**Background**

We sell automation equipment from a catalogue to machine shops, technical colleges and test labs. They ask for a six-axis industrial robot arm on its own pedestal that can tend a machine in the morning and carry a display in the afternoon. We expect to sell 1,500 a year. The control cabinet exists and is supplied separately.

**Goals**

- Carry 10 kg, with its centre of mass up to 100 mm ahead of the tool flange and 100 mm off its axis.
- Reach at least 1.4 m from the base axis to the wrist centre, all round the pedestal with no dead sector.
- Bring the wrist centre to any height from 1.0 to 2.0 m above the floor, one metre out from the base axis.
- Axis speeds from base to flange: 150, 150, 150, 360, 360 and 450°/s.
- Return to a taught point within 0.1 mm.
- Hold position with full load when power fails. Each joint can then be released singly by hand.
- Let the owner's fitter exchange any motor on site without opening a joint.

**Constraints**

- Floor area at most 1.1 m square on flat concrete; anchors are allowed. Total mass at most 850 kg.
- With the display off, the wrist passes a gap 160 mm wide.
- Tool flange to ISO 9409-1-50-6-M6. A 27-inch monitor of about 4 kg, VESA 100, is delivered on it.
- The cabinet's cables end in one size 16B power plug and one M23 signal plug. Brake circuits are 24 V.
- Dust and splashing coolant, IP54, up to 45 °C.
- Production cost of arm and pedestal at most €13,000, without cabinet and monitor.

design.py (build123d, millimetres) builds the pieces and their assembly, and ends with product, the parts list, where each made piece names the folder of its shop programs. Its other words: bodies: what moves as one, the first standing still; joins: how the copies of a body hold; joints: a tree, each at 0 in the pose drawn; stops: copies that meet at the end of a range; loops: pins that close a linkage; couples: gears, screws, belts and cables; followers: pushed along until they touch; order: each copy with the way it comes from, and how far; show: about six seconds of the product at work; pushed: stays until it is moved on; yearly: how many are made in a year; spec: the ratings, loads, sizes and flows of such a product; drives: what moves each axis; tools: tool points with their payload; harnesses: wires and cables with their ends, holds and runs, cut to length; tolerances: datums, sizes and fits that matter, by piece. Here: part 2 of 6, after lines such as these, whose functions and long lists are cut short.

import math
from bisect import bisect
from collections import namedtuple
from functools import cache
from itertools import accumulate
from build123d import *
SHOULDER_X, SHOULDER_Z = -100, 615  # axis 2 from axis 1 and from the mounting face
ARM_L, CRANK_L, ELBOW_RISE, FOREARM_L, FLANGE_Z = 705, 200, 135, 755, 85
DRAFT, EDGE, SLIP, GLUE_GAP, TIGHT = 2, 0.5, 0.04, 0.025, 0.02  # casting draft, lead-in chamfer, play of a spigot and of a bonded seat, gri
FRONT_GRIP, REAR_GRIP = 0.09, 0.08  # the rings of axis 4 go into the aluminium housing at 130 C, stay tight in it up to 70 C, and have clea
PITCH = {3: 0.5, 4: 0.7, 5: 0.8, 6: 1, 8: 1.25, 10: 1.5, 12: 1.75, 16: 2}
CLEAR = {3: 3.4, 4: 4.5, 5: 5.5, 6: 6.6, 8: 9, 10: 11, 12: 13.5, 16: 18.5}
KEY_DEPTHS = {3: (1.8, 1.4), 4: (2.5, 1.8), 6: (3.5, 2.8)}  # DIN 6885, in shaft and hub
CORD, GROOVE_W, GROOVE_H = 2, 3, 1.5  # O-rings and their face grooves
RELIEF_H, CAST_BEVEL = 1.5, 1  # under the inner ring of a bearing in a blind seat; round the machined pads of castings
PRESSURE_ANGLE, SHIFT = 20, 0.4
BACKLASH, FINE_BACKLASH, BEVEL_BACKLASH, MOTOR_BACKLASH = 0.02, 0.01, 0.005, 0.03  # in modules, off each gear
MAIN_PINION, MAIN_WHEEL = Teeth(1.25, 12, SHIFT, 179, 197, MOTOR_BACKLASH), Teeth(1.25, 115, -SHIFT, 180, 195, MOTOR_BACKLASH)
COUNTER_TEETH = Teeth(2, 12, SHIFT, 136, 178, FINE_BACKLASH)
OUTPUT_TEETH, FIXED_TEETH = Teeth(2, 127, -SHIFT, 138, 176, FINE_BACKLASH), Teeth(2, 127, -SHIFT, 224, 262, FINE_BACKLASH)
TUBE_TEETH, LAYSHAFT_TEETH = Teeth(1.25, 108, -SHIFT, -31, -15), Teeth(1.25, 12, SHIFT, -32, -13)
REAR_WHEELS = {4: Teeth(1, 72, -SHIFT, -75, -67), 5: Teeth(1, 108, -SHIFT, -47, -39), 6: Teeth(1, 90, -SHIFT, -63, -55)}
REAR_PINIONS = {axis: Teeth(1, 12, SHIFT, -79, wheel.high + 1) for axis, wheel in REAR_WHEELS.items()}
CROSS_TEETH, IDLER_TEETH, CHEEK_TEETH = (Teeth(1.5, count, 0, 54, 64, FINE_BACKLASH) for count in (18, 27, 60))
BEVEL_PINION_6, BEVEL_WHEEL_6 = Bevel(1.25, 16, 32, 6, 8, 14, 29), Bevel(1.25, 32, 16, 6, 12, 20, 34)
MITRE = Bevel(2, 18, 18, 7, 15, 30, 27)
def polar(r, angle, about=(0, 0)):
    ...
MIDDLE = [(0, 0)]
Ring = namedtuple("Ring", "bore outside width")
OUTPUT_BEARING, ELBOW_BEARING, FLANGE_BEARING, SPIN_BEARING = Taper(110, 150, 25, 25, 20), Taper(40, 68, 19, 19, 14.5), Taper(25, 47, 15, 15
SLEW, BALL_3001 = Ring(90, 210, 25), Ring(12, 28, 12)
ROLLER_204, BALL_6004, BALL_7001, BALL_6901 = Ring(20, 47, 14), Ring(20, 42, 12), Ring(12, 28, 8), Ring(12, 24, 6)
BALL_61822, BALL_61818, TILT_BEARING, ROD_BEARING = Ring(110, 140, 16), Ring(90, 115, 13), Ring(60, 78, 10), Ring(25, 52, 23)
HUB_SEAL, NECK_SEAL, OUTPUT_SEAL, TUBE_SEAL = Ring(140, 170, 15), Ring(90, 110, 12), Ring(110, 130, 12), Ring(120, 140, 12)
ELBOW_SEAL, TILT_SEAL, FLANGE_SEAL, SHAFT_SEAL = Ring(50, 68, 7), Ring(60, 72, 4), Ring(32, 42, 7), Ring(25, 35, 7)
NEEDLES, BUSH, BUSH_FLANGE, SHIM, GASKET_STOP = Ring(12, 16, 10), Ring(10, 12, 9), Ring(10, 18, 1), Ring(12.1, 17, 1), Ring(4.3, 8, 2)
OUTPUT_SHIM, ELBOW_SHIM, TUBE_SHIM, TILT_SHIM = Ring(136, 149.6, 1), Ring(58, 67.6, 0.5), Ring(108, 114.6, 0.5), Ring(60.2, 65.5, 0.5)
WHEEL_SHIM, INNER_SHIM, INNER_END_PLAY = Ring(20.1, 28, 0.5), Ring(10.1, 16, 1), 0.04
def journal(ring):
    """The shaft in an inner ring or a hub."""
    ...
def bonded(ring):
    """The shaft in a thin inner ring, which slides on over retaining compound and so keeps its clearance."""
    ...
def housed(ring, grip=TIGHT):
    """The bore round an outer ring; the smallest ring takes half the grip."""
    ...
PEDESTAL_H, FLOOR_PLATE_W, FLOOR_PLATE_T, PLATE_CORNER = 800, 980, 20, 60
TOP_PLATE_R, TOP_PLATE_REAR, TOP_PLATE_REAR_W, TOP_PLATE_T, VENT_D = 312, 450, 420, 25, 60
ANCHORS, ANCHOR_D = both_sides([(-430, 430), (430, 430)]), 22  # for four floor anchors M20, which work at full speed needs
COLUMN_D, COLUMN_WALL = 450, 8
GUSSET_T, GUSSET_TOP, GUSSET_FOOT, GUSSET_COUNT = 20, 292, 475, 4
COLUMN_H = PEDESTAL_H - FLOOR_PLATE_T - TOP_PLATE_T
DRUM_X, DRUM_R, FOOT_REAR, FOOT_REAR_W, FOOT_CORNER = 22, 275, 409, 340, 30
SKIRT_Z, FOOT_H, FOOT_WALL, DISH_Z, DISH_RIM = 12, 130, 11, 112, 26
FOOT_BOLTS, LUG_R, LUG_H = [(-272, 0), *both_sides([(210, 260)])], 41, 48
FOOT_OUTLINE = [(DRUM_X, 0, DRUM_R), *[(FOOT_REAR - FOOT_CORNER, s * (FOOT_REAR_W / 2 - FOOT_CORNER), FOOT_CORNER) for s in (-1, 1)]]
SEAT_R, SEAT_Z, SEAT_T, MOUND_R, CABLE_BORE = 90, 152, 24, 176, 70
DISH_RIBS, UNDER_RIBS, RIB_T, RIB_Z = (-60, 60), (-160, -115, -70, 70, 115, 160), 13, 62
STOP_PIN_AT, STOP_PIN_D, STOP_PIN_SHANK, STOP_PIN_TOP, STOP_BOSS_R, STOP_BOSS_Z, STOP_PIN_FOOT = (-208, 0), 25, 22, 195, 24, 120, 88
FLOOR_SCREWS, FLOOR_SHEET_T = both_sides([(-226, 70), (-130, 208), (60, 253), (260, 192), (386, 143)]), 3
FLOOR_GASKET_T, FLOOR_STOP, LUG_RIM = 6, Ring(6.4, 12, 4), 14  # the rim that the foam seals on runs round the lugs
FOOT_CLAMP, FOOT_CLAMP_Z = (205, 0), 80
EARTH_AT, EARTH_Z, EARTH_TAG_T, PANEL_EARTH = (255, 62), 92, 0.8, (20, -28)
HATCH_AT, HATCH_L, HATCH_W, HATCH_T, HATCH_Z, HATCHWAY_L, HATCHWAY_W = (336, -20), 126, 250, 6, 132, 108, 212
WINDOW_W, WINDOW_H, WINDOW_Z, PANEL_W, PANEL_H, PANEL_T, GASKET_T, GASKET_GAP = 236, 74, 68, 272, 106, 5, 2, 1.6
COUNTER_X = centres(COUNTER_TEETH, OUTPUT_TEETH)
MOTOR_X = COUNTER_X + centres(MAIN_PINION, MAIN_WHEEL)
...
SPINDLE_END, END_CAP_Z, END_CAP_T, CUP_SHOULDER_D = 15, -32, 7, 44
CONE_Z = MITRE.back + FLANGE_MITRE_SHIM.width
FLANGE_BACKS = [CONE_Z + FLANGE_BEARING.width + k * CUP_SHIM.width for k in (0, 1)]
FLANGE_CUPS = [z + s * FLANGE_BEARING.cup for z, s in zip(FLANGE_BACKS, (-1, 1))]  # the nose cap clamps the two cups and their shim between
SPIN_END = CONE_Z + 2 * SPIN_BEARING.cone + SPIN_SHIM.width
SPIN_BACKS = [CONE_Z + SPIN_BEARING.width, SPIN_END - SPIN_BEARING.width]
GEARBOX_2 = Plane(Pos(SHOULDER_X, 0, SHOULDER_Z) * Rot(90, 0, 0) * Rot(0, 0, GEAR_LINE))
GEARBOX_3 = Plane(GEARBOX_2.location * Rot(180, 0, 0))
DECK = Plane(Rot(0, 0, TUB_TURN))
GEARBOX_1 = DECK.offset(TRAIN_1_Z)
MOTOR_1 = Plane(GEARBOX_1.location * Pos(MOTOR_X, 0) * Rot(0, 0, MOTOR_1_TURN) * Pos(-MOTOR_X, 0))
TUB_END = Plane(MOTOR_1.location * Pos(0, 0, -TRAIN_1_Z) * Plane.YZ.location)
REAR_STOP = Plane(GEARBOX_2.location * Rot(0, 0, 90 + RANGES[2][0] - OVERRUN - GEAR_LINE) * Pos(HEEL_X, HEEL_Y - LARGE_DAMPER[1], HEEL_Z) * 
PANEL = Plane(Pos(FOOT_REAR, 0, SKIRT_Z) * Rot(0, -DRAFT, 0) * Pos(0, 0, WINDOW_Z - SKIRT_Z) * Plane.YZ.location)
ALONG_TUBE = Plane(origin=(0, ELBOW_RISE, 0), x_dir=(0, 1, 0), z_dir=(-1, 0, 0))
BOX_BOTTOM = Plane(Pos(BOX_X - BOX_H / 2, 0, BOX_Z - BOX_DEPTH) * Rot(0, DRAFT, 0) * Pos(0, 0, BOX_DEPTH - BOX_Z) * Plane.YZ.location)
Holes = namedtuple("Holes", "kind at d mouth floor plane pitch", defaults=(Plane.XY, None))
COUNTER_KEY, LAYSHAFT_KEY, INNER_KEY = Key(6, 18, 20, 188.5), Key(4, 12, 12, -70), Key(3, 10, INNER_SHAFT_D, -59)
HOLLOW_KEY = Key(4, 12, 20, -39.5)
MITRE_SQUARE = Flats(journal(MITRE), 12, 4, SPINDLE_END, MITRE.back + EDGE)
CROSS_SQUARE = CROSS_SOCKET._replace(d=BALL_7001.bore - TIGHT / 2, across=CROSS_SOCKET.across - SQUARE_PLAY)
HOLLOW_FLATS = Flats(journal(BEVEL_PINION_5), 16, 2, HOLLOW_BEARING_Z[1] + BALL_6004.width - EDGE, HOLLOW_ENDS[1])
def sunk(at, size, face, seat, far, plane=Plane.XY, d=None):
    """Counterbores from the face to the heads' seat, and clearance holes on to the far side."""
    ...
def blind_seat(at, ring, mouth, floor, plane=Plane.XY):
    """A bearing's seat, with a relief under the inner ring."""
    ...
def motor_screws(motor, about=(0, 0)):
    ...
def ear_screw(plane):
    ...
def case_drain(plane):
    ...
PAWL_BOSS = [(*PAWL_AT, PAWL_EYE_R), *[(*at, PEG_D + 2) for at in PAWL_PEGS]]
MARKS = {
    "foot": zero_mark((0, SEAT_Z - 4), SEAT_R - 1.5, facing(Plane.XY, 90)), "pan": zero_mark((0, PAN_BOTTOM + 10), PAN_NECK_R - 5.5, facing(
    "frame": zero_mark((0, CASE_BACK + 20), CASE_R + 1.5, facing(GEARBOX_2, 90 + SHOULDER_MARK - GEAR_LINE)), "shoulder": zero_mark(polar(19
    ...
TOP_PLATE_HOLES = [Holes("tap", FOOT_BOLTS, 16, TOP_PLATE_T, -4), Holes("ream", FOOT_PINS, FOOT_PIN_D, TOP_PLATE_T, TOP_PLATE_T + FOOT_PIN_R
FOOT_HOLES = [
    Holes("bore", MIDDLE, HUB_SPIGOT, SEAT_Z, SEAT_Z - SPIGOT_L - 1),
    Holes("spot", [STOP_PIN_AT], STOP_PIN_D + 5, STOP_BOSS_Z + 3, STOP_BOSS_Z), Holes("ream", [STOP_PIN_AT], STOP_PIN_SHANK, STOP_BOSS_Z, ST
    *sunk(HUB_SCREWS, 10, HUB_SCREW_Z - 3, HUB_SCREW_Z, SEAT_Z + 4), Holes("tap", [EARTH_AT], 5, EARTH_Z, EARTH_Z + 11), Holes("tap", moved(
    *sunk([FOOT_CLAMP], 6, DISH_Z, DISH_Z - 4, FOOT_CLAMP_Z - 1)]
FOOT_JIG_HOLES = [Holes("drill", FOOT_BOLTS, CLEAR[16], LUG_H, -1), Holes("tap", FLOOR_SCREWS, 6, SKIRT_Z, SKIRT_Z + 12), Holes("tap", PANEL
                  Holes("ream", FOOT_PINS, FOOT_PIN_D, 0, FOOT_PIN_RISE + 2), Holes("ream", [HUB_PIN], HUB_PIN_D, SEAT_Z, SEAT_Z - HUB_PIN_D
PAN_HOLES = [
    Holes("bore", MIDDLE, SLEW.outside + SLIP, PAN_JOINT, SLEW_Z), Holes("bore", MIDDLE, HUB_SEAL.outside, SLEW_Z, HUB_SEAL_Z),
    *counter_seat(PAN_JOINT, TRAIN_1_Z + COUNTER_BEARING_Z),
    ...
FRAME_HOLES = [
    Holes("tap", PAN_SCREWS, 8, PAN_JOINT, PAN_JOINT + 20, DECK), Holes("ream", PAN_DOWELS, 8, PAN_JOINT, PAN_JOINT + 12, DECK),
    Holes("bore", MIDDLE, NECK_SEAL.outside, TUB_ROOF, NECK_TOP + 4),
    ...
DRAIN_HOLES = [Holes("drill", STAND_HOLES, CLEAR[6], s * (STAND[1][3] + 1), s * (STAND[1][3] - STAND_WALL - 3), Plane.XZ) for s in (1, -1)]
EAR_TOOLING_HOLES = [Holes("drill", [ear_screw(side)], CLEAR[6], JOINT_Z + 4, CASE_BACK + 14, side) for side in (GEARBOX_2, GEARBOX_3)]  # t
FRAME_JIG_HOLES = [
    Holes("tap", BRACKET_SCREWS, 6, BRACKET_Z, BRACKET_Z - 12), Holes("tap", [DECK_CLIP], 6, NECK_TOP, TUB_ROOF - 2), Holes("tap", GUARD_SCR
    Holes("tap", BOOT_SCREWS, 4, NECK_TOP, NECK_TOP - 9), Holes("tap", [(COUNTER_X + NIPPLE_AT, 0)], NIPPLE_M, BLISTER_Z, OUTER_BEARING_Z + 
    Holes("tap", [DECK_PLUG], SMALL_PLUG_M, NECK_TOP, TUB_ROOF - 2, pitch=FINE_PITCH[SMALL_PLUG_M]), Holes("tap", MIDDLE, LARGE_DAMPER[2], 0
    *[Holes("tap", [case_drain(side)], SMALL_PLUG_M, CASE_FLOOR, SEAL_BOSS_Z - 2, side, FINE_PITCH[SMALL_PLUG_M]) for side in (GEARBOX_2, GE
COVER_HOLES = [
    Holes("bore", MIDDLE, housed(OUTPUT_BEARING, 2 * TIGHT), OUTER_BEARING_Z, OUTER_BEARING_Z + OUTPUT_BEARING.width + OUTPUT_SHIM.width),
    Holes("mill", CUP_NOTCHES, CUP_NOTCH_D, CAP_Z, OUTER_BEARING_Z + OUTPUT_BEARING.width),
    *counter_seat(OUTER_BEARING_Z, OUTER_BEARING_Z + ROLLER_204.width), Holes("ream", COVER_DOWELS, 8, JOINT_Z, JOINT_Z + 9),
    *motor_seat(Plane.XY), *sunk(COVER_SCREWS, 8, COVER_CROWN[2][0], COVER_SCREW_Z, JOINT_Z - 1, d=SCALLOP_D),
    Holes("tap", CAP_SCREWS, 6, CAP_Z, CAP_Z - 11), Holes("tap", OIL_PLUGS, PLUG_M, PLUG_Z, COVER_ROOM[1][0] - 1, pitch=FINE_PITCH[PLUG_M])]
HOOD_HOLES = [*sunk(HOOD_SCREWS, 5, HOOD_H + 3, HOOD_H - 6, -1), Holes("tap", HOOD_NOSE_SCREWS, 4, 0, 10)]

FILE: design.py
HOUSING_HOLES = [
    Holes("recess", MIDDLE, ELBOW_CAP_D + 2, LEVER_Z, -ELBOW_BOSS_Z),
    *[holes for s in (1, -1) for holes in (
        Holes("bore", MIDDLE, housed(ELBOW_BEARING, 2 * TIGHT), s * ELBOW_BOSS_Z, s * (EAR_IN - 1)), Holes("tap", ELBOW_CAP_SCREWS, 5, s * ELBOW_BOSS_Z, s * (ELBOW_BOSS_Z - 14)),
        Holes("tap", SIDE_BOSSES, 8, s * SIDE_BOSS_Z, s * (SIDE_BOSS_Z - 12)), Holes("tap", TRAY_SCREWS, 6, s * TRAY_HALF_W, s * (TRAY_HALF_W - 15)))],
    Holes("recess", [(CRANK_L, 0)], PIN_WASHER.outside + 1, LEVER_Z, CRANK_WEB[0]), Holes("bore", [(CRANK_L, 0)], ROD_BEARING.bore, CRANK_WEB[0], CRANK_WEB[1] + 3),
    *sunk([TAIL_CLAMP], 6, EAR_OUT + TAIL_RIB_H, TAIL_CLAMP_SEAT, CLAMP_PAD_Z - 1),
    Holes("bore", MIDDLE, housed(BALL_61822, FRONT_GRIP), NOSE_Z, FRONT_BEARING_Z, ALONG_TUBE),
    Holes("bore", MIDDLE, housed(BALL_61818, REAR_GRIP), GEARCASE_FLOOR, GEARCASE_FLOOR + BALL_61818.width + TUBE_SHIM.width, ALONG_TUBE),
    *blind_seat([LAYSHAFT_AT], BALL_3001, GEARCASE_FLOOR, GEARCASE_FLOOR + BALL_3001.width, ALONG_TUBE),
    Holes("tap", PLATE_SCREWS, 5, GEARCASE_Z, GEARCASE_Z + 12, ALONG_TUBE), Holes("ream", PLATE_DOWELS, 5, GEARCASE_Z, GEARCASE_Z + 10, ALONG_TUBE)]
MOTOR_PLATE_HOLES = [
    *blind_seat([LAYSHAFT_AT], BALL_6901, GEARCASE_Z, GEARCASE_Z - BALL_6901.width), Holes("ream", PLATE_DOWELS, 5, GEARCASE_Z, GEARCASE_Z - 7),
    *sunk(PLATE_SCREWS, 5, MOTOR_PLATE_Z, MOTOR_PLATE_Z + 7, GEARCASE_Z + 1), Holes("mill", list(MOTOR_AT.values()), PLATE_PINION_HOLE, MOTOR_PLATE_Z, GEARCASE_Z + 0.5),
    Holes("tap", [p for at in MOTOR_AT.values() for p in motor_screws(WRIST_MOTOR, at)], 5, MOTOR_PLATE_Z, MOTOR_PLATE_Z + 11),
    Holes("tap", [PLATE_PLUG], SMALL_PLUG_M, MOTOR_PLATE_Z, GEARCASE_Z + 2, pitch=FINE_PITCH[SMALL_PLUG_M])]
TUBE_HOLES = [Holes("tap", TUBE_GEAR_SCREWS, 5, GEARCASE_FLOOR, GEARCASE_FLOOR + 14), Holes("tap", WRIST_SCREWS, 8, TUBE_END, TUBE_END - 17), Holes("ream", [WRIST_PIN], 8, TUBE_END, TUBE_END - 12),
              Holes("tap", [(0, TUBE_BLOCK_Z + s * 20) for s in (-1, 1)], 8, TUBE_BLOCK_X, TUBE_BLOCK_X + 14, Plane.YZ), MARKS["tube"]]
TUBE_GEAR_HOLES = sunk(TUBE_GEAR_SCREWS, 5, TUBE_TEETH.low, TUBE_TEETH.low + 6, GEARCASE_FLOOR + 1)
BOX_HOLES = [Holes("drill", BOX_SCREWS, CLEAR[5], BOX_Z, BOX_Z - BOX_WALL - 1), Holes("mill", LEAD_GROMMETS, LARGE_GROMMET.outside, BOX_Z, BOX_Z - BOX_WALL - 1),
             Holes("tap", LID_SCREWS, 4, BOX_Z - BOX_DEPTH, BOX_Z - BOX_DEPTH + 10), Holes("mill", [TRUNK_GROMMET], LARGE_GROMMET.outside, 0, BOX_WALL + 1, BOX_BOTTOM)]
BOX_EARTH_HOLE = [Holes("tap", [BOX_EARTH], 5, BOX_EARTH_Z, BOX_EARTH_Z + 8)]
WRIST_HOLES = [
    *[holes for s in (1, -1) for holes in (
        Holes("bore", MIDDLE, housed(TILT_BEARING), s * POCKET_Y, s * TILT_BEARING_Y, Plane.ZX), Holes("bore", MIDDLE, TILT_SEAL.outside, s * TILT_BEARING_Y, s * (CHEEK_IN - 4), Plane.ZX),
        Holes("bore", [(CROSS_Z, 0)], housed(BALL_7001), s * POCKET_Y, s * CROSS_BEARING_Y, Plane.ZX),
        Holes("mill", [(CROSS_Z, 0)], CROSS_HOLE_D, s * CROSS_BEARING_Y, s * (BEVEL_ROOM_W / 2 - 1), Plane.ZX),
        Holes("bore", [(IDLER_Z, 0)], IDLER_SHANK, s * POCKET_Y, s * IDLER_PIN_Y, Plane.ZX),
        Holes("tap", [(KEEPER_AT[0], s * KEEPER_AT[1])], 4, s * POCKET_Y, s * (POCKET_Y - 8), Plane.ZX), Holes("tap", WRIST_COVER_SCREWS, 4, s * CHEEK_OUT, s * (CHEEK_OUT - 9), Plane.ZX))],
    Holes("bore", MIDDLE, WRIST_PILOT_D, WRIST_BACK, WRIST_BACK + WRIST_PILOT + 1), Holes("ream", [WRIST_PIN], 8, WRIST_BACK, WRIST_BACK + 9),
    Holes("spot", WRIST_SCREWS, 17, FORK_FLOOR - 12, WRIST_SCREW_Z), Holes("drill", WRIST_SCREWS, CLEAR[8], WRIST_BACK, WRIST_SCREW_Z + 1),
    Holes("spot", [(0, WRIST_PLUG_Z)], 17, TUBE_D / 2, WRIST_PLUG_X, Plane.YZ),
    Holes("tap", [(0, WRIST_PLUG_Z)], SMALL_PLUG_M, WRIST_PLUG_X, BEVEL_ROOM_R - 2, Plane.YZ, FINE_PITCH[SMALL_PLUG_M])]
WRIST_O_RING = 90
TILT_HOLES = [
    Holes("bore", MIDDLE, housed(FLANGE_BEARING), TILT_NOSE_Z, FLANGE_CUPS[0]), Holes("mill", MIDDLE, CUP_SHOULDER_D, TILT_NOSE_Z, MITRE.back),
    Holes("spot", MIDDLE, TILT_BORE + 4, -TILT_R, END_CAP_Z), Holes("bore", MIDDLE, TILT_BORE, END_CAP_Z, MITRE.back + 1),
    Holes("tap", NOSE_CAP_SCREWS, 4, TILT_NOSE_Z, TILT_NOSE_Z - 9),
    *[holes for s in (1, -1) for holes in (
        Holes("bore", MIDDLE, bonded(TILT_BEARING) + SLIP, s * TILT_HALF_W, s * TILT_SEAT_Y, Plane.ZX), Holes("tap", TRUNNION_SCREWS, 4, s * TILT_SEAT_Y, s * (TILT_SEAT_Y - 8), Plane.ZX))],
    Holes("mill", MIDDLE, MITRE_HOLE_D, -TILT_SEAT_Y, -4, Plane.ZX)]
TRUNNION_SCREW_Y = TILT_SEAT_Y + 13.5
TILT_GEAR_HOLES = sunk(TRUNNION_SCREWS, 4, CHEEK_TEETH.high, TRUNNION_SCREW_Y, TILT_SEAT_Y - 1)
TRUNNION_HOLES = sunk(TRUNNION_SCREWS, 4, POCKET_Y + 2, TRUNNION_SCREW_Y, TILT_SEAT_Y - 1)
CROSS_SHAFT_HOLES = sunk(MIDDLE, 4, CROSS_TEETH.high, DRAW_SCREW_Y, CROSS_SQUARE.low - 1)
SPIN_GEAR_HOLES = [Holes("drill", TRUNNION_SCREWS, 10, CHEEK_TEETH.high, CHEEK_TEETH.low - 1)]  # the trunnion's screws go in through these
NOSE_CAP_HOLES = sunk(NOSE_CAP_SCREWS, 4, NOSE_CAP_Z, NOSE_CAP_Z - 5, TILT_NOSE_Z - 1)
FLANGE_HOLES = [Holes("tap", FLANGE_SCREWS, 6, FLANGE_Z, FLANGE_Z - FLANGE_T - 2), Holes("ream", [FLANGE_PIN], 6, FLANGE_Z, FLANGE_Z - FLANGE_T - 1)]
SPINDLE_END_HOLE = [Holes("tap", MIDDLE, 6, SPINDLE_END, SPINDLE_END + 15)]
ROD_PIN_HOLE = [Holes("tap", MIDDLE, 8, PIN_END_Z, PIN_END_Z + 17)]
MAIN_PIN_Z, REAR_PIN_Z = MAIN_PINION.high + 10, REAR_PINIONS[4].low - 8


def cross_hole(z, d, across):
    return [Holes("ream", [(0, z)], d, across / 2, -across / 2 - 1, Plane.YZ)]


# ---------------------------------------------------------------- turned pieces: from z = start, each step (diameter, up to z), outside and inside
Turned = namedtuple("Turned", "start outside inside cones", defaults=((), {}))  # cones: for the outside's shoulder at z, the depth and length of its chamfer


def tip(teeth):
    return teeth.module * (teeth.count + 2 + 2 * teeth.shift)


SLEW_TOP = SLEW_Z + SLEW.width
HUB_GROOVE, FIXED_GEAR_GROOVE = (SLEW_O_RING, SLEW_Z, SLEW_Z - GROOVE_H), (SLEW_O_RING, SLEW_TOP, SLEW_TOP + GROOVE_H)
STOP_PIN = Turned(STOP_PIN_FOOT, [(STOP_PIN_SHANK + 2 * TIGHT, STOP_BOSS_Z), (STOP_PIN_D, STOP_PIN_TOP)])
PAWL_SLEEVE = Turned(PAN_BOSS_Z - PAWL_T - 3.4, [(24, PAN_BOSS_Z - PAWL_T - 0.4), (PAWL_PIVOT - 2 * SLIP, PAN_BOSS_Z + PAWL_PILOT)], [(8.5, PAN_BOSS_Z + PAWL_PILOT)])
HUB = Turned(SEAT_Z - SPIGOT_L, [(HUB_SPIGOT - SLIP, SEAT_Z), (HUB_SEAL.bore, SLEW_Z), (SLEW.bore - SLIP, SLEW_Z + SPIGOT_L)], [(CABLE_BORE + 4, SLEW_Z + SPIGOT_L)])
FIXED_GEAR = Turned(SLEW_TOP - SPIGOT_L, [(SLEW.bore - TIGHT, SLEW_TOP), (HUB_SEAL.bore, FIXED_TEETH.low), (tip(FIXED_TEETH), FIXED_TEETH.high), (NECK_SEAL.bore, NECK_SEAL_Z - 2)], [(CABLE_BORE + 4, NECK_SEAL_Z - 2)])
OUTPUT_END = OUTER_BEARING_Z + OUTPUT_BEARING.width - 1
OUTPUT_GEAR = Turned(HUB_Z, [(journal(OUTPUT_BEARING), INNER_BEARING_Z + OUTPUT_BEARING.width), (OUTPUT_SHOULDER, OUTPUT_TEETH.low), (tip(OUTPUT_TEETH), OUTPUT_TEETH.high),
                             (OUTPUT_SHOULDER, OUTER_BEARING_Z), (journal(OUTPUT_BEARING), OUTPUT_END)], [(CENTRE_PIN_D, OUTPUT_WEB_Z), (OUTPUT_BORE, OUTPUT_END)])
COUNTERSHAFT = Turned(COUNTER_BEARING_Z, [(journal(ROLLER_204), COUNTER_TEETH.low), (tip(COUNTER_TEETH), COUNTER_TEETH.high), (journal(ROLLER_204), OUTER_BEARING_Z + ROLLER_204.width)])
COUNTER_SHIM = Ring(20.1, 28, COUNTER_TEETH.low - COUNTER_BEARING_Z - ROLLER_204.width)
MAIN_WHEEL_END = OUTER_BEARING_Z - WHEEL_SHIM.width
MAIN_WHEEL_BLANK = Turned(COUNTER_TEETH.high, [(36, MAIN_WHEEL.low), (tip(MAIN_WHEEL), MAIN_WHEEL.high), (WHEEL_SHIM.outside, MAIN_WHEEL_END)], [(ROLLER_204.bore - TIGHT, MAIN_WHEEL_END)])
MAIN_PINION_BLANK = Turned(MAIN_PINION.low, [(tip(MAIN_PINION), MAIN_PINION.high), (MAIN_MOTOR.socket - GLUE_GAP, MAIN_PINION.high + MAIN_MOTOR.socket_l - 1)])
ROD_PIN = Turned(PIN_END_Z, [(ROD_BEARING.bore - TIGHT, ROD_Z + ROD_BEARING.width / 2), (PIN_HEAD_D, ROD_Z + ROD_BEARING.width / 2 + PIN_HEAD_H)])
BACKING_RING = Turned(CRANK_WEB[1], [(PIN_HEAD_D, ROD_Z - ROD_BEARING.width / 2)], [(ROD_BEARING.bore + 0.2, ROD_Z - ROD_BEARING.width / 2)])
ELBOW_END = ELBOW_BEARING_Z + ELBOW_BEARING.width
ELBOW_SHAFT = Turned(HEAD_FORK_Z + 1, [(ELBOW_BEARING.bore + 2 * TIGHT, HEAD_Z), (ELBOW_SEAL.bore, ELBOW_BEARING_Z), (journal(ELBOW_BEARING), ELBOW_END)])
ELBOW_SHAFT_HOLE = [Holes("tap", MIDDLE, 10, ELBOW_END, ELBOW_END - 18)]  # for the puller
ELBOW_CAP = Turned(ELBOW_END + ELBOW_SHIM.width, [(ELBOW_BEARING.outside - 3 * SLIP, ELBOW_BOSS_Z), (ELBOW_CAP_D, ELBOW_BOSS_Z + ELBOW_CAP_T), (50, ELBOW_BOSS_Z + ELBOW_CAP_T + 3)], [(58, ELBOW_BOSS_Z)])
TUBE_GEAR = Turned(TUBE_TEETH.low, [(tip(TUBE_TEETH), TUBE_TEETH.high), (TUBE_NECK_D, GEARCASE_FLOOR), (TUBE_PILOT - SLIP, GEARCASE_FLOOR + 4)],
                   [(housed(BALL_6004, -TIGHT), HOLLOW_BEARING_Z[0] + BALL_6004.width + HOLLOW_FLOAT), (SHAFT_SEAL.outside, GEARCASE_FLOOR + 4)])
LAYSHAFT = Turned(GEARCASE_Z - BALL_6901.width, [(bonded(BALL_6901), -63), (15, -46), (12.5, LAYSHAFT_TEETH.low), (tip(LAYSHAFT_TEETH), LAYSHAFT_TEETH.high), (journal(BALL_3001), GEARCASE_FLOOR + BALL_3001.width)])
WHEEL_6_END = HOLLOW_ENDS[0] - BUSH_FLANGE.width - INNER_END_PLAY
REAR_WHEEL_BLANKS = {
    4: Turned(GEARCASE_Z + SHIM.width, [(22, REAR_WHEELS[4].low), (tip(REAR_WHEELS[4]), REAR_WHEELS[4].high), (22, LAYSHAFT.outside[0][1])], [(BALL_6901.bore, LAYSHAFT.outside[0][1])]),
    5: Turned(REAR_WHEELS[5].low, [(tip(REAR_WHEELS[5]), REAR_WHEELS[5].high), (27, HOLLOW_BEARING_Z[0])], [(journal(BALL_6004) + SLIP, HOLLOW_BEARING_Z[0])]),
    6: Turned(REAR_WHEELS[6].low - 3, [(20, REAR_WHEELS[6].low), (tip(REAR_WHEELS[6]), REAR_WHEELS[6].high), (20, WHEEL_6_END)], [(INNER_SHAFT_D + SLIP, WHEEL_6_END)])}
Circlip = namedtuple("Circlip", "shaft groove thick wide z")  # DIN 471, behind the face at z
CLIP_PLAY = 0.1  # in its groove; the shim between wheel and circlip takes it up
CIRCLIPS = {5: Circlip(BALL_6004.bore, 19, 1.2, 2.6, REAR_WHEEL_BLANKS[5].start - WHEEL_SHIM.width + CLIP_PLAY),
            6: Circlip(INNER_SHAFT_D, 9.6, 1, 1.8, REAR_WHEEL_BLANKS[6].start - INNER_SHIM.width + CLIP_PLAY)}
REAR_WHEEL_KEYS = {4: LAYSHAFT_KEY, 5: HOLLOW_KEY, 6: INNER_KEY}
PINION_CONE, SEAL_LEAD = (2.5, 3.5), (1, 2.5)  # a wrist pinion's shank is as thick as its core, and its teeth rise from it on a cone, so that no shoulder notches it
REAR_PINION_BLANKS = {axis: Turned(t.low - WRIST_MOTOR.socket_l + 1, [(WRIST_MOTOR.socket - GLUE_GAP, t.low), (tip(t), t.high)], cones={t.low: PINION_CONE}) for axis, t in REAR_PINIONS.items()}
HOLLOW_SHOULDERS = HOLLOW_BEARING_Z[0] + BALL_6004.width, HOLLOW_BEARING_Z[1]
SEAL_TRACKS = (HOLLOW_SHOULDERS[0], HOLLOW_SHOULDERS[0] + SEAL_TRACK_L), (HOLLOW_SHOULDERS[1] - SEAL_TRACK_L, HOLLOW_SHOULDERS[1])  # hardened and plunge-ground
REAR_BUSH_END = HOLLOW_ENDS[0] + BUSH.width - BUSH_FLANGE.width
HOLLOW_SHAFT = Turned(HOLLOW_ENDS[0], [(journal(BALL_6004), HOLLOW_SHOULDERS[0]), (SHAFT_SEAL.bore, SEAL_TRACKS[0][1]), (HOLLOW_D, SEAL_TRACKS[1][0]), (SHAFT_SEAL.bore, HOLLOW_SHOULDERS[1]),
                                       (journal(BALL_6004), HOLLOW_FLATS.low), (HOLLOW_FLATS.d, HOLLOW_FLATS.high)],
                      [(BUSH.outside, REAR_BUSH_END + INNER_CORD_SEAT), (HOLLOW_BORE, HOLLOW_ENDS[1] - BUSH.width), (BUSH.outside, HOLLOW_ENDS[1])], dict.fromkeys(HOLLOW_SHOULDERS, SEAL_LEAD))
INNER_SHAFT = Turned(INNER_SHAFT_ENDS[0], [(INNER_SHAFT_D, FOREARM_L + CROSS_Z - BEVEL_PINION_6.back), (journal(BEVEL_PINION_6), INNER_SHAFT_ENDS[1])])
CARRIER = Turned(CARRIER_Z, [(CARRIER_D + 2 * TIGHT, TUBE_END - 1), (WRIST_PILOT_D - TIGHT, TUBE_END + WRIST_PILOT)], [(SHAFT_SEAL.outside, HOLLOW_BEARING_Z[1]), (housed(BALL_6004), TUBE_END + WRIST_PILOT)])
CROSS_SHAFT = Turned(CROSS_SQUARE.low, [(CROSS_SQUARE.d, POCKET_Y), (16, CROSS_TEETH.low), (tip(CROSS_TEETH), CROSS_TEETH.high)])
IDLER = Turned(IDLER_TEETH.low, [(tip(IDLER_TEETH), IDLER_TEETH.high)], [(NEEDLES.outside - 0.015, IDLER_TEETH.high)])  # N6 for the drawn cup, ISO 3245
IDLER_TRACK = NEEDLES.bore - 0.005  # h6 under the needles
IDLER_PIN = Turned(IDLER_PIN_Y, [(IDLER_SHANK + 2 * TIGHT, POCKET_Y), (IDLER_TRACK, IDLER_PIN_END)])  # s6 in H6
IDLER_PIN_VENT = [Holes("drill", MIDDLE, 4, IDLER_PIN_END, IDLER_PIN_Y - 1)]  # lets the air out, and takes the grease gun that drives the pin out again
IDLER_WASHER, IDLER_OUTER_WASHER = Ring(12.2, 24, 2.8), Ring(12.2, 22, 0.8)
TILT_GEAR = Turned(TILT_SEAT_Y, [(bonded(TILT_BEARING), POCKET_Y + TILT_SHIM.width), (TRUNNION_COLLAR_D, CHEEK_TEETH.low), (tip(CHEEK_TEETH), CHEEK_TEETH.high)], [(34, CHEEK_TEETH.high)])
TRUNNION = Turned(SPIN_BACKS[0] - SPIN_BEARING.cup, [(MITRE_HOLE_D - EDGE, TILT_SEAT_Y), (bonded(TILT_BEARING), POCKET_Y), (TRUNNION_COLLAR_D, POCKET_Y + 2)],
                  [(housed(SPIN_BEARING), SPIN_BACKS[0]), (30, SPIN_BACKS[1]), (housed(SPIN_BEARING), POCKET_Y + 2)])

SPIN_GEAR = Turned(SPINDLE_END, [(journal(SPIN_BEARING), SPIN_END), (21, CHEEK_TEETH.low), (tip(CHEEK_TEETH), CHEEK_TEETH.high)])
NOSE_CAP = Turned(FLANGE_CUPS[1], [(housed(FLANGE_BEARING) - SLIP, TILT_NOSE_Z + 0.2), (TILT_NOSE_D, NOSE_CAP_Z)],
                  [(CUP_SHOULDER_D, TILT_NOSE_Z), (39, NOSE_CAP_Z - FLANGE_SEAL.width), (FLANGE_SEAL.outside, NOSE_CAP_Z)])
TOOL_FLANGE = Turned(SPINDLE_END, [(MITRE_SQUARE.d, CONE_Z + 1), (journal(FLANGE_BEARING), FLANGE_BACKS[1] + FLANGE_BEARING.width), (FLANGE_SEAL.bore, FLANGE_Z - FLANGE_T), (FLANGE_D, FLANGE_Z)],
                     [(0, FLANGE_Z - FLANGE_RECESS_H), (FLANGE_RECESS, FLANGE_Z)])


# ================================================================ sketches and features that many pieces share
CUT = Mode.SUBTRACT


def belt(circles, grow=0):
    """The outline that runs anticlockwise round circles (x, y, radius); a negative radius is a hollow."""
    circles = [(x, y, r + grow) for x, y, r in circles]
    with BuildSketch() as outline:
        if len(circles) == 1:
            with Locations(circles[0][:2]):
                Circle(circles[0][2])
        else:
            pairs = list(zip(circles, circles[1:] + circles[:1]))
            ways = [math.degrees(math.atan2(b[1] - a[1], b[0] - a[0]) - math.acos((a[2] - b[2]) / math.dist(a[:2], b[:2]))) for a, b in pairs]
            with BuildLine():
                for k, (a, b) in enumerate(pairs):
                    wrap = (ways[k] - ways[k - 1]) % (360 if a[2] > 0 else -360)
                    ThreePointArc(*(polar(a[2], ways[k] - wrap * share, a) for share in (1, 0.5, 0)))
                    Line(polar(a[2], ways[k], a), polar(b[2], ways[k], b))
            make_face()
    return outline.face()


def disc(r, at=(0, 0)):
    return belt([(*at, r)])


def oblong(w, h, r, at=(0, 0)):
    return belt([(at[0] + sx * (w / 2 - r), at[1] + sy * (h / 2 - r), r) for sx, sy in ((1, -1), (1, 1), (-1, 1), (-1, -1))])


def polygon(points, corner=0):
    with BuildSketch() as outline:
        with BuildLine():
            Polyline(*points, close=True)
        make_face()
        if corner:
            fillet(outline.vertices(), corner)
    return outline.face()


def pad(outline, z0, z1, plane=Plane.XY, draft=0, edge=0, mode=Mode.ADD):
    """Extrudes an outline from z0 to z1 of the plane, narrowing by the draft, with the far edge rounded."""
    way = plane.z_dir * math.copysign(1, z1 - z0)
    face = plane.offset(z0) * outline
    with BuildPart() as feature:
        extrude(face if face.normal_at().dot(way) > 0 else -face, abs(z1 - z0), taper=draft)
        if edge:
            fillet(feature.faces().sort_by(Axis((0, 0, 0), way))[-1].edges(), edge)
    add(feature.part, mode=mode)


def boss(outline, z0, z1, plane=Plane.XY, edge=0, mode=Mode.ADD):
    """A pad or pocket of a casting."""
    pad(outline, z0, z1, plane, DRAFT, edge, mode)


def bevelled_boss(outline, z0, z1, stock=0, plane=Plane.XY, draft=DRAFT, bevel=CAST_BEVEL):
    """A pad that is faced at z1. Its rim is cast with a bevel, so that the cut leaves no square edge."""
    s = math.copysign(1, z1 - z0)
    with BuildPart() as feature:
        pad(outline, z0, z1 - s * bevel, plane, draft)
        extrude(feature.faces().sort_by(Axis((0, 0, 0), s * plane.z_dir))[-1], bevel + stock, taper=45)
    add(feature.part)


def spin(points, plane=Plane.XY, corner=0, mode=Mode.ADD):
    """Revolves a half section of (radius, z) about the plane's z."""
    revolve(plane * (Plane.XZ * polygon(points, corner)), Axis(plane.origin, plane.z_dir), mode=mode)


def stairs(start, steps):
    """The corners (radius, z) of a row of turned steps."""
    return [(d / 2, z) for (d, end), begin in zip(steps, [start, *(z for _, z in steps)]) for z in (begin, end)]


def half_section(piece, sharp=0):
    """A turned piece's half section, with a lead-in chamfer on each outer corner but those of the sharp diameter."""
    end = piece.outside[-1][1]
    inside = [*piece.inside, (0, end)] if not piece.inside or piece.inside[-1][1] < end else piece.inside
    corners, out = stairs(piece.start, piece.outside) + stairs(piece.start, inside)[::-1], []
    for a, b, c in zip(corners[-1:] + corners, corners, corners[1:] + corners[:1]):
        if (b[0] not in (0, sharp / 2) or b[1] in piece.cones) and min(math.dist(a, b), math.dist(b, c)) > 1.5 * EDGE and (b[0] - a[0]) * (c[1] - b[1]) > (b[1] - a[1]) * (c[0] - b[0]):
            deep, long = piece.cones.get(b[1], (EDGE, EDGE))
            shares = [(p, (long if p[0] == b[0] else deep) / math.dist(b, p)) for p in (a, c)]
            out += [tuple(v + (w - v) * share for v, w in zip(b, p)) for p, share in shares if share < 1]
        else:
            out.append(b)
    return out


def hole_section(holes):
    """Half section (radius, depth) of a hole. Taps and reamers follow a drill that goes deeper."""
    r, depth = holes.d / 2, abs(holes.floor - holes.mouth)
    if holes.kind in ("bore", "recess"):
        return [(0, -1), (r + EDGE, -1), (r + EDGE, 0), (r, EDGE), (r, depth), (0, depth)]
    wall = [(0, -1), (r, -1), (r, depth)]
    if holes.kind in ("mill", "spot"):
        return [*wall, (0, depth)]
    if holes.kind != "drill":
        d, full = pilot(holes)
        wall[2:] = [(r, full), (d / 2, full)] if holes.kind == "ream" else [(r, depth), (d / 2, depth), (d / 2, full)]
        depth = full
    return [*wall, (0, depth + 0.6 * wall[-1][0])]


def pilot(holes):
    """Diameter and full depth of the drill before a tap or reamer."""
    depth = abs(holes.floor - holes.mouth)
    if holes.kind == "ream":
        return holes.d - (0.2 if holes.d <= 13 else 0.5), depth + 1
    pitch = holes.pitch or PITCH[holes.d]
    return round(holes.d - pitch + 0.01, 1), depth + 2 * pitch


def drill(patterns):
    """Cuts patterns of holes."""
    for holes in patterns:
        way = math.copysign(1, holes.floor - holes.mouth)
        with BuildPart() as cutter:
            spin([(r, holes.mouth + way * depth) for r, depth in hole_section(holes)])
        with Locations([holes.plane.location * Pos(*at) for at in holes.at]):
            add(cutter.part, mode=CUT)


def tooth_angle(r, module, count, shift, backlash=BACKLASH):
    """Half the angle that an involute tooth spans at radius r, in degrees."""
    alpha = math.radians(PRESSURE_ANGLE)
    there = math.acos(min(1, module * count / 2 * math.cos(alpha) / r))
    return math.degrees((math.pi / 2 + 2 * shift * math.tan(alpha) - backlash) / count + math.tan(alpha) - alpha - math.tan(there) + there)


def root(teeth):
    return tip(teeth) - 4.5 * teeth.module


def tooth_ring(teeth):
    """The involute teeth of a spur gear, on a thin ring; a tooth stands on +x."""
    m, count, shift = teeth[:3]
    outer, inner = tip(teeth) / 2, root(teeth) / 2
    foot = max(inner, m * count / 2 * math.cos(math.radians(PRESSURE_ANGLE)))
    flank = [(r, tooth_angle(r, m, count, shift, teeth.backlash)) for r in (foot, 0.58 * foot + 0.42 * outer, outer)]
    with BuildLine() as tooth:
        up_flank, down_flank = (ThreePointArc(*(polar(r, side * a) for r, a in flank)) for side in (-1, 1))
        Line(up_flank @ 1, down_flank @ 1)
        gap = (flank[0][1], 360 / count - flank[0][1])
        Polyline(down_flank @ 0, *([polar(inner, a) for a in gap] if foot > inner else []), polar(foot, gap[1]))
    return Face(Wire([place * edge for place in PolarLocations(0, count).local_locations for edge in tooth.edges()]), [Wire.make_circle(inner - 0.1)])


def key_outline(key):
    return belt([(0, key.middle + s * (key.length - key.width) / 2, key.width / 2) for s in (-1, 1)])


def key_seat(key):
    pad(key_outline(key), key.shaft / 2 - KEY_DEPTHS[key.width][0], key.shaft / 2 + 1, Plane.YZ, mode=CUT)


def keyway(key, z0, z1):
    top = key.shaft / 2 + KEY_DEPTHS[key.width][1]
    pad(polygon([(0, -key.width / 2), (top, -key.width / 2), (top, key.width / 2), (0, key.width / 2)]), z0, z1, mode=CUT)


def flatted(flats, grip=0):
    """The section of a shaft with flats, or of the hole that grips it."""
    with BuildSketch() as outline:
        Circle((flats.d - grip) / 2)
        Rectangle(flats.across - grip, flats.across - grip if flats.count == 4 else flats.d, mode=Mode.INTERSECT)
    return outline.face()


def cut_flats(flats):
    with BuildSketch(Plane.XY.offset(flats.low)) as beside:
        with PolarLocations((flats.across + flats.d) / 2, flats.count):
            Rectangle(flats.d, flats.d)
    extrude(beside.sketch, flats.high - flats.low, mode=CUT)


def pierce(points, d, z0, z1, plane=Plane.XY):
    extrude([plane.offset(z0) * disc(d / 2, at) for at in points], z1 - z0, dir=plane.z_dir, mode=CUT)


def o_ring_groove(bore, z0, z1):
    middle = (bore + CORD) / 2
    spin([(middle - GROOVE_W / 2, z0), (middle + GROOVE_W / 2, z0), (middle + GROOVE_W / 2, z1), (middle - GROOVE_W / 2, z1)], mode=CUT)


def web_hollows(teeth, hub_d, over=1):
    """Half sections of the forged hollows on both sides of a large gear's web."""
    inner, outer, middle = hub_d / 2 + 8, tip(teeth) / 2 - GEAR_RIM, (teeth.low + teeth.high) / 2
    depth = (teeth.high - teeth.low - GEAR_WEB) / 2 + over
    lean = depth * math.tan(math.radians(FORGE_DRAFT))
    return [[(r, middle + s * (GEAR_WEB / 2 + z)) for r, z in ((inner, 0), (outer, 0), (outer + lean, depth), (inner - lean, depth))] for s in (1, -1)]


def strip(legs, bends, t, r):
    """The edge of a bent strip that starts along +x, its underside on y = 0: straight legs, and bends (degrees, + is up) between them."""
    with BuildSketch() as edge:
        with BuildLine():
            at, heading, under, over = (0, 0), 0, (0, 0), (0, t)
            Line(under, over)
            for leg, bend in zip(legs, [*bends, 0]):
                for p in (under, over):
                    Line(p, polar(leg, heading, p))
                under, over = polar(leg, heading, under), polar(leg, heading, over)
                if bend:
                    radii = (r + t, r) if bend > 0 else (-r, -r - t)
                    at = polar(radii[0], heading + 90, under)
                    for radius in radii:
                        ThreePointArc(*(polar(radius, heading - 90 + bend * share, at) for share in (0, 0.5, 1)))
                    heading += bend
                    under, over = (polar(radius, heading - 90, at) for radius in radii)
            Line(under, over)
        make_face()
    return edge.face()


def arm_section(x, y0, y1, half_z, power):
    """A full, round-cornered section across X that leans in from the parting at z = 0."""
    y, half, edges = (y0 + y1) / 2, (y1 - y0) / 2, []
    lean = min(math.tan(math.radians(DRAFT)) * half_z, 0.6 * half)
    turns = [k * math.pi / 400 for k in range(401)]
    rise = [abs(math.sin(t)) ** (2 / power) if 0 < k < 400 else 0 for k, t in enumerate(turns)]
    for high in (half_z, -half_z):
        fine = [Vector(x, y + (half - lean * r) * math.copysign(abs(math.cos(t)) ** (2 / power), math.cos(t)), high * r) for t, r in zip(turns, rise)]
        run = [0, *accumulate((b - a).length for a, b in zip(fine, fine[1:]))]
        spots = [(bisect(run, s := run[-1] * k / 12) - 1, s) for k in range(1, 12)]
        points = [fine[0], *(fine[i] + (fine[i + 1] - fine[i]) * ((s - run[i]) / (run[i + 1] - run[i])) for i, s in spots), fine[-1]]
        ways = [Vector(0, -lean, way * high).normalized() * (run[-1] / 12) for way in (1, -1)]
        edges.append(Edge.make_spline(points, ways, parameters=list(range(13)), scale=False))
    return Face(Wire(edges))


def barrel_end(row, depth):
    """Rows that close the end of a loft as a barrel about z."""
    x, y0, y1, half_z, power = row
    y = (y0 + y1) / 2
    return [(x + depth * (1 - math.sqrt(1 - f * f)), y + (y0 - y) * f, y + (y1 - y) * f, half_z * (1 - 1.3 * (1 - f) ** 4), power)
            for f in (0.12, 0.2, 0.3, 0.4, 0.5, 0.6, 0.7, 0.8, 0.87, 0.93, 0.97, 0.99, 1)]


def even(rows, count):
    """Rows at even steps, on curves that pass through the given ones without overshooting."""
    steps = [math.hypot(b[0] - a[0], max(abs(v - u) for u, v in zip(a[1:4], b[1:4]))) for a, b in zip(rows, rows[1:])]
    rates = [[(v - u) / h for u, v in zip(a, b)] for a, b, h in zip(rows, rows[1:], steps)]
    slopes = [rates[0], *([2 * p * q / (p + q) if p * q > 0 else 0 for p, q in zip(a, b)] for a, b in zip(rates, rates[1:])), rates[-1]]
    out = []
    for i in range(count):
        s, k = i * sum(steps) / (count - 1), 0
        while k < len(steps) - 1 and s > steps[k]:
            s, k = s - steps[k], k + 1
        t, h = s / steps[k], steps[k]
        out.append([(1 + 2 * t) * (1 - t) ** 2 * a + t * (1 - t) ** 2 * h * p + t * t * (3 - 2 * t) * b + t * t * (t - 1) * h * q for a, b, p, q in zip(rows[k], rows[k + 1], slopes[k], slopes[k + 1])])
    return out


# ================================================================ pedestal
def break_edges(plate):
    """Chamfers the cut edges on both faces of a plate."""
    chamfer(plate.faces().filter_by(Plane.XY).edges(), EDGE)


def make_floor_plate():
    with BuildPart() as plate:
        pad(oblong(FLOOR_PLATE_W, FLOOR_PLATE_W, PLATE_CORNER), 0, FLOOR_PLATE_T)
        pierce(ANCHORS, ANCHOR_D, 0, FLOOR_PLATE_T)
        break_edges(plate)
    return plate.part


def make_column():
    with BuildPart() as column:
        with BuildSketch():
            Circle(COLUMN_D / 2)
            Circle(COLUMN_D / 2 - COLUMN_WALL, mode=CUT)
        extrude(amount=COLUMN_H)
    return column.part


GUSSET_FREE_EDGE = [(GUSSET_FOOT, 0), (GUSSET_FOOT, GUSSET_T), (GUSSET_TOP, COLUMN_H)]


def make_gusset():
    with BuildPart() as gusset:
        pad(polygon([(COLUMN_D / 2, 0), *GUSSET_FREE_EDGE, (COLUMN_D / 2, COLUMN_H)]), 0, GUSSET_T)
        chamfer(gusset.faces().filter_by(lambda face: face.normal_at().X > 0.5).edges().filter_by(Plane.XY), EDGE)
    return gusset.part


def make_top_plate():
    with BuildPart() as plate:
        half = [(TOP_PLATE_REAR - PLATE_CORNER, TOP_PLATE_REAR_W / 2 - PLATE_CORNER), (FOOT_BOLTS[1][0], TOP_PLATE_R - PLATE_CORNER)]
        pad(belt([(0, 0, TOP_PLATE_R), *[(x, s * y, PLATE_CORNER) for s in (-1, 1) for x, y in half[::s]]]), 0, TOP_PLATE_T)
        pierce(MIDDLE, VENT_D, 0, TOP_PLATE_T)  # vents the column
        break_edges(plate)
        drill(TOP_PLATE_HOLES)
    return plate.part


# ================================================================ castings; stock is what the foundry leaves on machined faces
def wall_boss(at, r, outline, flare=0):
    """A round boss that runs into the nearest wall."""
    wall = outline.outer_wire().closest_points(at)[0]
    return belt([(*at, r), (wall.X, wall.Y, r + flare)])


def rib(angle, r0, r1):
    return belt([(*polar(r, angle), RIB_T / 2) for r in (r0, r1)])


def foot_room(stock=0):
    """The cored room in the foot, with its window, hatchway and cable bore."""
    roof = DISH_Z - FOOT_WALL
    with BuildPart() as room:
        boss(belt(FOOT_OUTLINE, -FOOT_WALL), SKIRT_Z, FOOT_H - FOOT_WALL, edge=5)
        boss(disc(DRUM_R - 4, (DRUM_X, 0)), FOOT_H, roof, edge=5, mode=CUT)
        spin([(0, roof), (MOUND_R - 4, roof), (SEAT_R + 6, SEAT_Z - SEAT_T), (0, SEAT_Z - SEAT_T)])
        boss(disc(CLAMP_PAD_R - 3, FOOT_CLAMP), roof + 1, FOOT_CLAMP_Z, mode=CUT)
        for angle in UNDER_RIBS:
            boss(rib(angle, SEAT_R + 2, DRUM_R + 20), SEAT_Z - SEAT_T + 1, RIB_Z, mode=CUT)
        for at in FLOOR_SCREWS:
            boss(wall_boss(at, 12, belt(FOOT_OUTLINE), 5), FOOT_H, SKIRT_Z, mode=CUT)
        boss(disc(8, EARTH_AT), FOOT_H, EARTH_Z - stock, mode=CUT)
        boss(disc(STOP_BOSS_R - 4, STOP_PIN_AT), roof + 1, STOP_PIN_FOOT - 2, edge=4, mode=CUT)
        for at in FOOT_BOLTS:
            boss(disc(LUG_R, at), SKIRT_Z, LUG_H, edge=4, mode=CUT)
            boss(disc(LUG_R + LUG_RIM, at), SKIRT_Z, SKIRT_Z + FOOT_WALL, edge=4, mode=CUT)
        boss(disc(CABLE_BORE / 2 + 5), roof - 1, SEAT_Z + 25)
        pad(oblong(WINDOW_W, WINDOW_H, 5), 3, -FOOT_WALL - 1, PANEL)
        boss(oblong(HATCHWAY_L, HATCHWAY_W, 6, HATCH_AT), roof - 1, HATCH_Z + 10)
    return room.part


def foot_outside(stock=0):
    roof = DISH_Z - FOOT_WALL
    with BuildPart() as foot:
        boss(belt(FOOT_OUTLINE), SKIRT_Z, FOOT_H, edge=7)
        pad(disc(DRUM_R - DISH_RIM + 1, (DRUM_X, 0)), FOOT_H + 1, DISH_Z, draft=25, edge=8, mode=CUT)
        spin([(0, DISH_Z), (MOUND_R, DISH_Z), (SEAT_R + 6, SEAT_Z - 8), (0, SEAT_Z - 8)])
        boss(disc(SEAT_R), roof + 1, SEAT_Z + stock)
        boss(oblong(HATCH_L, HATCH_W, 10, HATCH_AT), FOOT_H - 2, HATCH_Z + stock)
        for angle in DISH_RIBS:
            boss(rib(angle, SEAT_R - 8, DRUM_R - 14), roof + 1, FOOT_H - 2, edge=3)
        boss(disc(STOP_BOSS_R, STOP_PIN_AT), roof + 1, STOP_BOSS_Z + 3)
        for at in FOOT_BOLTS:
            boss(disc(LUG_R, at), SKIRT_Z, LUG_H, edge=4)
            boss(disc(LUG_R, at), SKIRT_Z, -stock)
    return foot.part


def make_foot():
    with BuildPart() as foot:
        add(foot_outside())
        add(foot_room(), mode=CUT)
        drill(FOOT_HOLES + FOOT_JIG_HOLES)
    return foot.part


def pan_casting(stock=0):
    with BuildPart() as pan:
        boss(belt(TUB), PAN_JOINT, PAN_FLANGE_Z, edge=5)
        if stock:
            boss(belt(TUB), PAN_JOINT, PAN_JOINT + stock)
        pad(disc(PAN_NECK_R), PAN_FLANGE_Z + 1, PAN_BOTTOM, draft=10, edge=6)
        boss(disc(COUNTER_BOSS_R, (COUNTER_X, 0)), PAN_FLANGE_Z + 1, PAN_BOSS_Z, edge=3)
        bevelled_boss(belt(PAWL_BOSS, 1), PAN_JOINT, PAN_BOSS_Z, stock)
        boss(disc(HUB_SEAL.outside / 2 - 5), PAN_BOTTOM - 1, PAN_JOINT + 5, mode=CUT)
    return pan.part


def make_gearbox_pan():
    with BuildPart() as pan:
        add(pan_casting())
        drill([*PAN_HOLES, MARKS["pan"]])
    return pan.part


def stand_sections(inset=0):
    return [Plane.XY.offset(z) * oblong(rear - front - 2 * inset, 2 * (half - inset), corner - inset, ((front + rear) / 2, 0)) for z, front, rear, half, corner in STAND]


MOTOR_PAD = oblong(MAIN_MOTOR.flange + 4, MAIN_MOTOR.flange + 4, 12, (MOTOR_X, 0))
CLEARING_W, CLEARING_R = 130, 25  # round the flange of motor 1


def motor_pad(plane, seat, clearing, stock):
    """The motor's pad, and the blister over the countershaft's bearing that is milled off at its edge."""
    boss(belt([(BLISTER_X, 0, BLISTER_R), (BEARING_BOSS_R, 0, BLISTER_R - 12)]), OUTER_BEARING_Z + 1, BLISTER_Z, plane, edge=4)
    bevelled_boss(MOTOR_PAD, OUTER_BEARING_Z - 5, MOTOR_Z, stock, seat)
    if not stock:
        pad(clearing, MOTOR_Z, BLISTER_Z + 3, seat, mode=CUT)


def gear_room():
    """The room for the gears of axis 2 or 3."""
    seat = COUNTER_BEARING_Z + ROLLER_204.width
    with BuildPart() as room:
        boss(belt(CASE, -CASE_WALL), JOINT_Z + 5, CASE_FLOOR, edge=6)
        for at in COVER_SCREWS + COVER_DOWELS:
            boss(wall_boss(at, BOLT_BOSS_R, belt(CASE)), CASE_FLOOR - 1, JOINT_Z + 6, mode=CUT)
        boss(belt([(0, 0, BEARING_BOSS_R), (COUNTER_X, 0, COUNTER_BOSS_R)]), CASE_FLOOR - 1, seat, edge=3, mode=CUT)
        boss(disc(OUTPUT_SEAL.outside / 2 - 3), seat + 1, SEAL_BOSS_Z - 1)
    return room.part


def tub_room():
    """The room for the gears of axis 1."""
    with BuildPart() as room:
        boss(belt(TUB, -TUB_WALL), PAN_JOINT - 5, TUB_ROOF, edge=12)
        for at in PAN_SCREWS + PAN_DOWELS:
            boss(wall_boss(at, BOLT_BOSS_R, belt(TUB)), TUB_ROOF + 1, PAN_JOINT - 6, mode=CUT)
        boss(disc(NECK_SEAL.outside / 2 - 3), TUB_ROOF - 1, NECK_TOP + 12)
    return room.part


def frame_casting(stock=0):
    with BuildPart() as stand:
        loft(stand_sections(), ruled=True)
        loft(stand_sections(STAND_WALL), ruled=True, mode=CUT)
        pad(polygon([*STAND_SILL, (260, SHOULDER_Z), (-260, SHOULDER_Z)]), -CASE_PARTING, CASE_PARTING, Plane.XZ, mode=CUT)
    with BuildPart() as frame:
        boss(belt(TUB), PAN_JOINT, DECK_Z, DECK, edge=18)
        if stock:
            pad(belt(TUB), PAN_JOINT, PAN_JOINT - stock, DECK)
        add(stand.part)
        boss(belt([(0, 0, NECK_BOSS_R), (*DECK_CLIP, 12), (*DECK_PLUG, 12)]), TUB_ROOF, NECK_TOP)
        boss(belt([(*at, 11) for at in BRACKET_SCREWS]), TUB_ROOF, BRACKET_Z)
        boss(belt([(x, y + 10, 10) for x, y in BRACKET_SCREWS]), TUB_ROOF, NECK_TOP)
        motor_pad(GEARBOX_1, MOTOR_1, oblong(CLEARING_W, CLEARING_W, CLEARING_R, (MOTOR_X, 0)), stock)
        pad(polygon([(s * (GUARD_W / 2 + flare), PAN_JOINT + z) for s in (1, -1) for flare, z in ((3, 0), (1, GUARD_PAD_H))[::s]]), GUARD_X - 14, GUARD_X, TUB_END)
        pad(oblong(HEEL_L + 2, HEEL_L + ANVIL_W, 4, (4, ANVIL_W / 2)), 0, -STOP_BLOCK_L, REAR_STOP)
        pad(oblong(HEEL_L + 2, ANVIL_W, 4, (4, (HEEL_L + ANVIL_W) / 2)), 0, LARGE_DAMPER[1] - ANVIL_GAP, REAR_STOP)
        for side in (GEARBOX_2, GEARBOX_3):
            boss(belt(CASE, 1.5), CASE_PARTING, CASE_BACK, side, edge=14)
            boss(belt(CASE, 1.5), CASE_PARTING, JOINT_Z + stock, side)
            boss(disc(SEAL_BOSS_R), CASE_BACK + 1, SEAL_BOSS_Z, side)
            boss(disc(DRAIN_BOSS_R, case_drain(side)), CASE_BACK + 1, SEAL_BOSS_Z, side)
            x, y = ear_screw(side)
            boss(belt([(x, y, EAR_R), (0.88 * x, 0.88 * y, EAR_R + 8)]), CASE_PARTING, JOINT_Z + stock, side)
            add(side * gear_room(), mode=CUT)
        add(DECK * tub_room(), mode=CUT)
    return frame.part


def make_frame():
    with BuildPart() as frame:
        add(frame_casting())
        drill(FRAME_HOLES + FRAME_JIG_HOLES + DRAIN_HOLES + EAR_TOOLING_HOLES)
    return frame.part


def cover_outside(stock=0):
    with BuildPart() as cover:
        loft([Plane.XY.offset(z) * belt(CASE, inset) for z, inset in [(JOINT_Z, 0), *COVER_CROWN]], ruled=True)
        if stock:
            boss(belt(CASE), JOINT_Z, JOINT_Z - stock)
        bevelled_boss(disc(CAP_BOSS_R + 6), OUTER_BEARING_Z + 1, CAP_Z, stock, draft=14, bevel=1.5)
        motor_pad(Plane.XY, Plane.XY, MOTOR_PAD, stock)
        boss(disc(ROUND_BOSS_R, (ROUND_BOSS_X, 0)), BLISTER_Z - 6, ROUND_BOSS_Z, edge=2)
        for at in OIL_PLUGS:
            bevelled_boss(disc(PLUG_BOSS_R, at), OUTER_BEARING_Z, PLUG_Z, stock)
    return cover.part


def cover_room():
    with BuildPart() as room:
        loft([Plane.XY.offset(z) * belt(CASE, inset) for z, inset in [(JOINT_Z - 5, COVER_ROOM[0][1] + 1), *COVER_ROOM]], ruled=True)
        boss(disc(CAP_HOLE_D / 2 + 1), OUTER_BEARING_Z - 1, CAP_Z + 25)
    return room.part


def make_shoulder_cover():
    with BuildPart() as cover:
        add(cover_outside())
        add(cover_room(), mode=CUT)
        o_ring_groove(CAP_O_RING, CAP_Z - GROOVE_H, CAP_Z)
        drill(COVER_HOLES)
    return cover.part


def hood_casting(stock=0):
    with BuildPart() as room:
        boss(belt(HOOD, -HOOD_WALL), -5, HOOD_H - HOOD_WALL, edge=3)
        for at in HOOD_SCREWS:
            boss(wall_boss(at, 7, belt(HOOD), 5) if at[0] < 0 else disc(7.5, at), HOOD_H, -6, mode=CUT)
        for at in HOOD_NOSE_SCREWS:
            boss(disc(6.5, at), HOOD_H, -6, mode=CUT)
    with BuildPart() as hood:
        boss(belt(HOOD), 0, HOOD_H, edge=6)
        if stock:
            boss(belt(HOOD), 0, -stock)
        pad(disc(HOOD_DISC_R), HOOD_H, HOOD_H + 2, draft=30)
        pad(disc(HOOD_KNOB_R), HOOD_H + 2, HOOD_TOP, draft=15, edge=3)
        add(room.part, mode=CUT)
        pad(disc(HOOD_KNOB_R - 3), HOOD_H - HOOD_WALL, HOOD_TOP - HOOD_WALL, draft=15, mode=CUT)
    return hood.part


def make_motor_hood():
    with BuildPart() as hood:
        add(hood_casting())
        drill(HOOD_HOLES)
    return hood.part
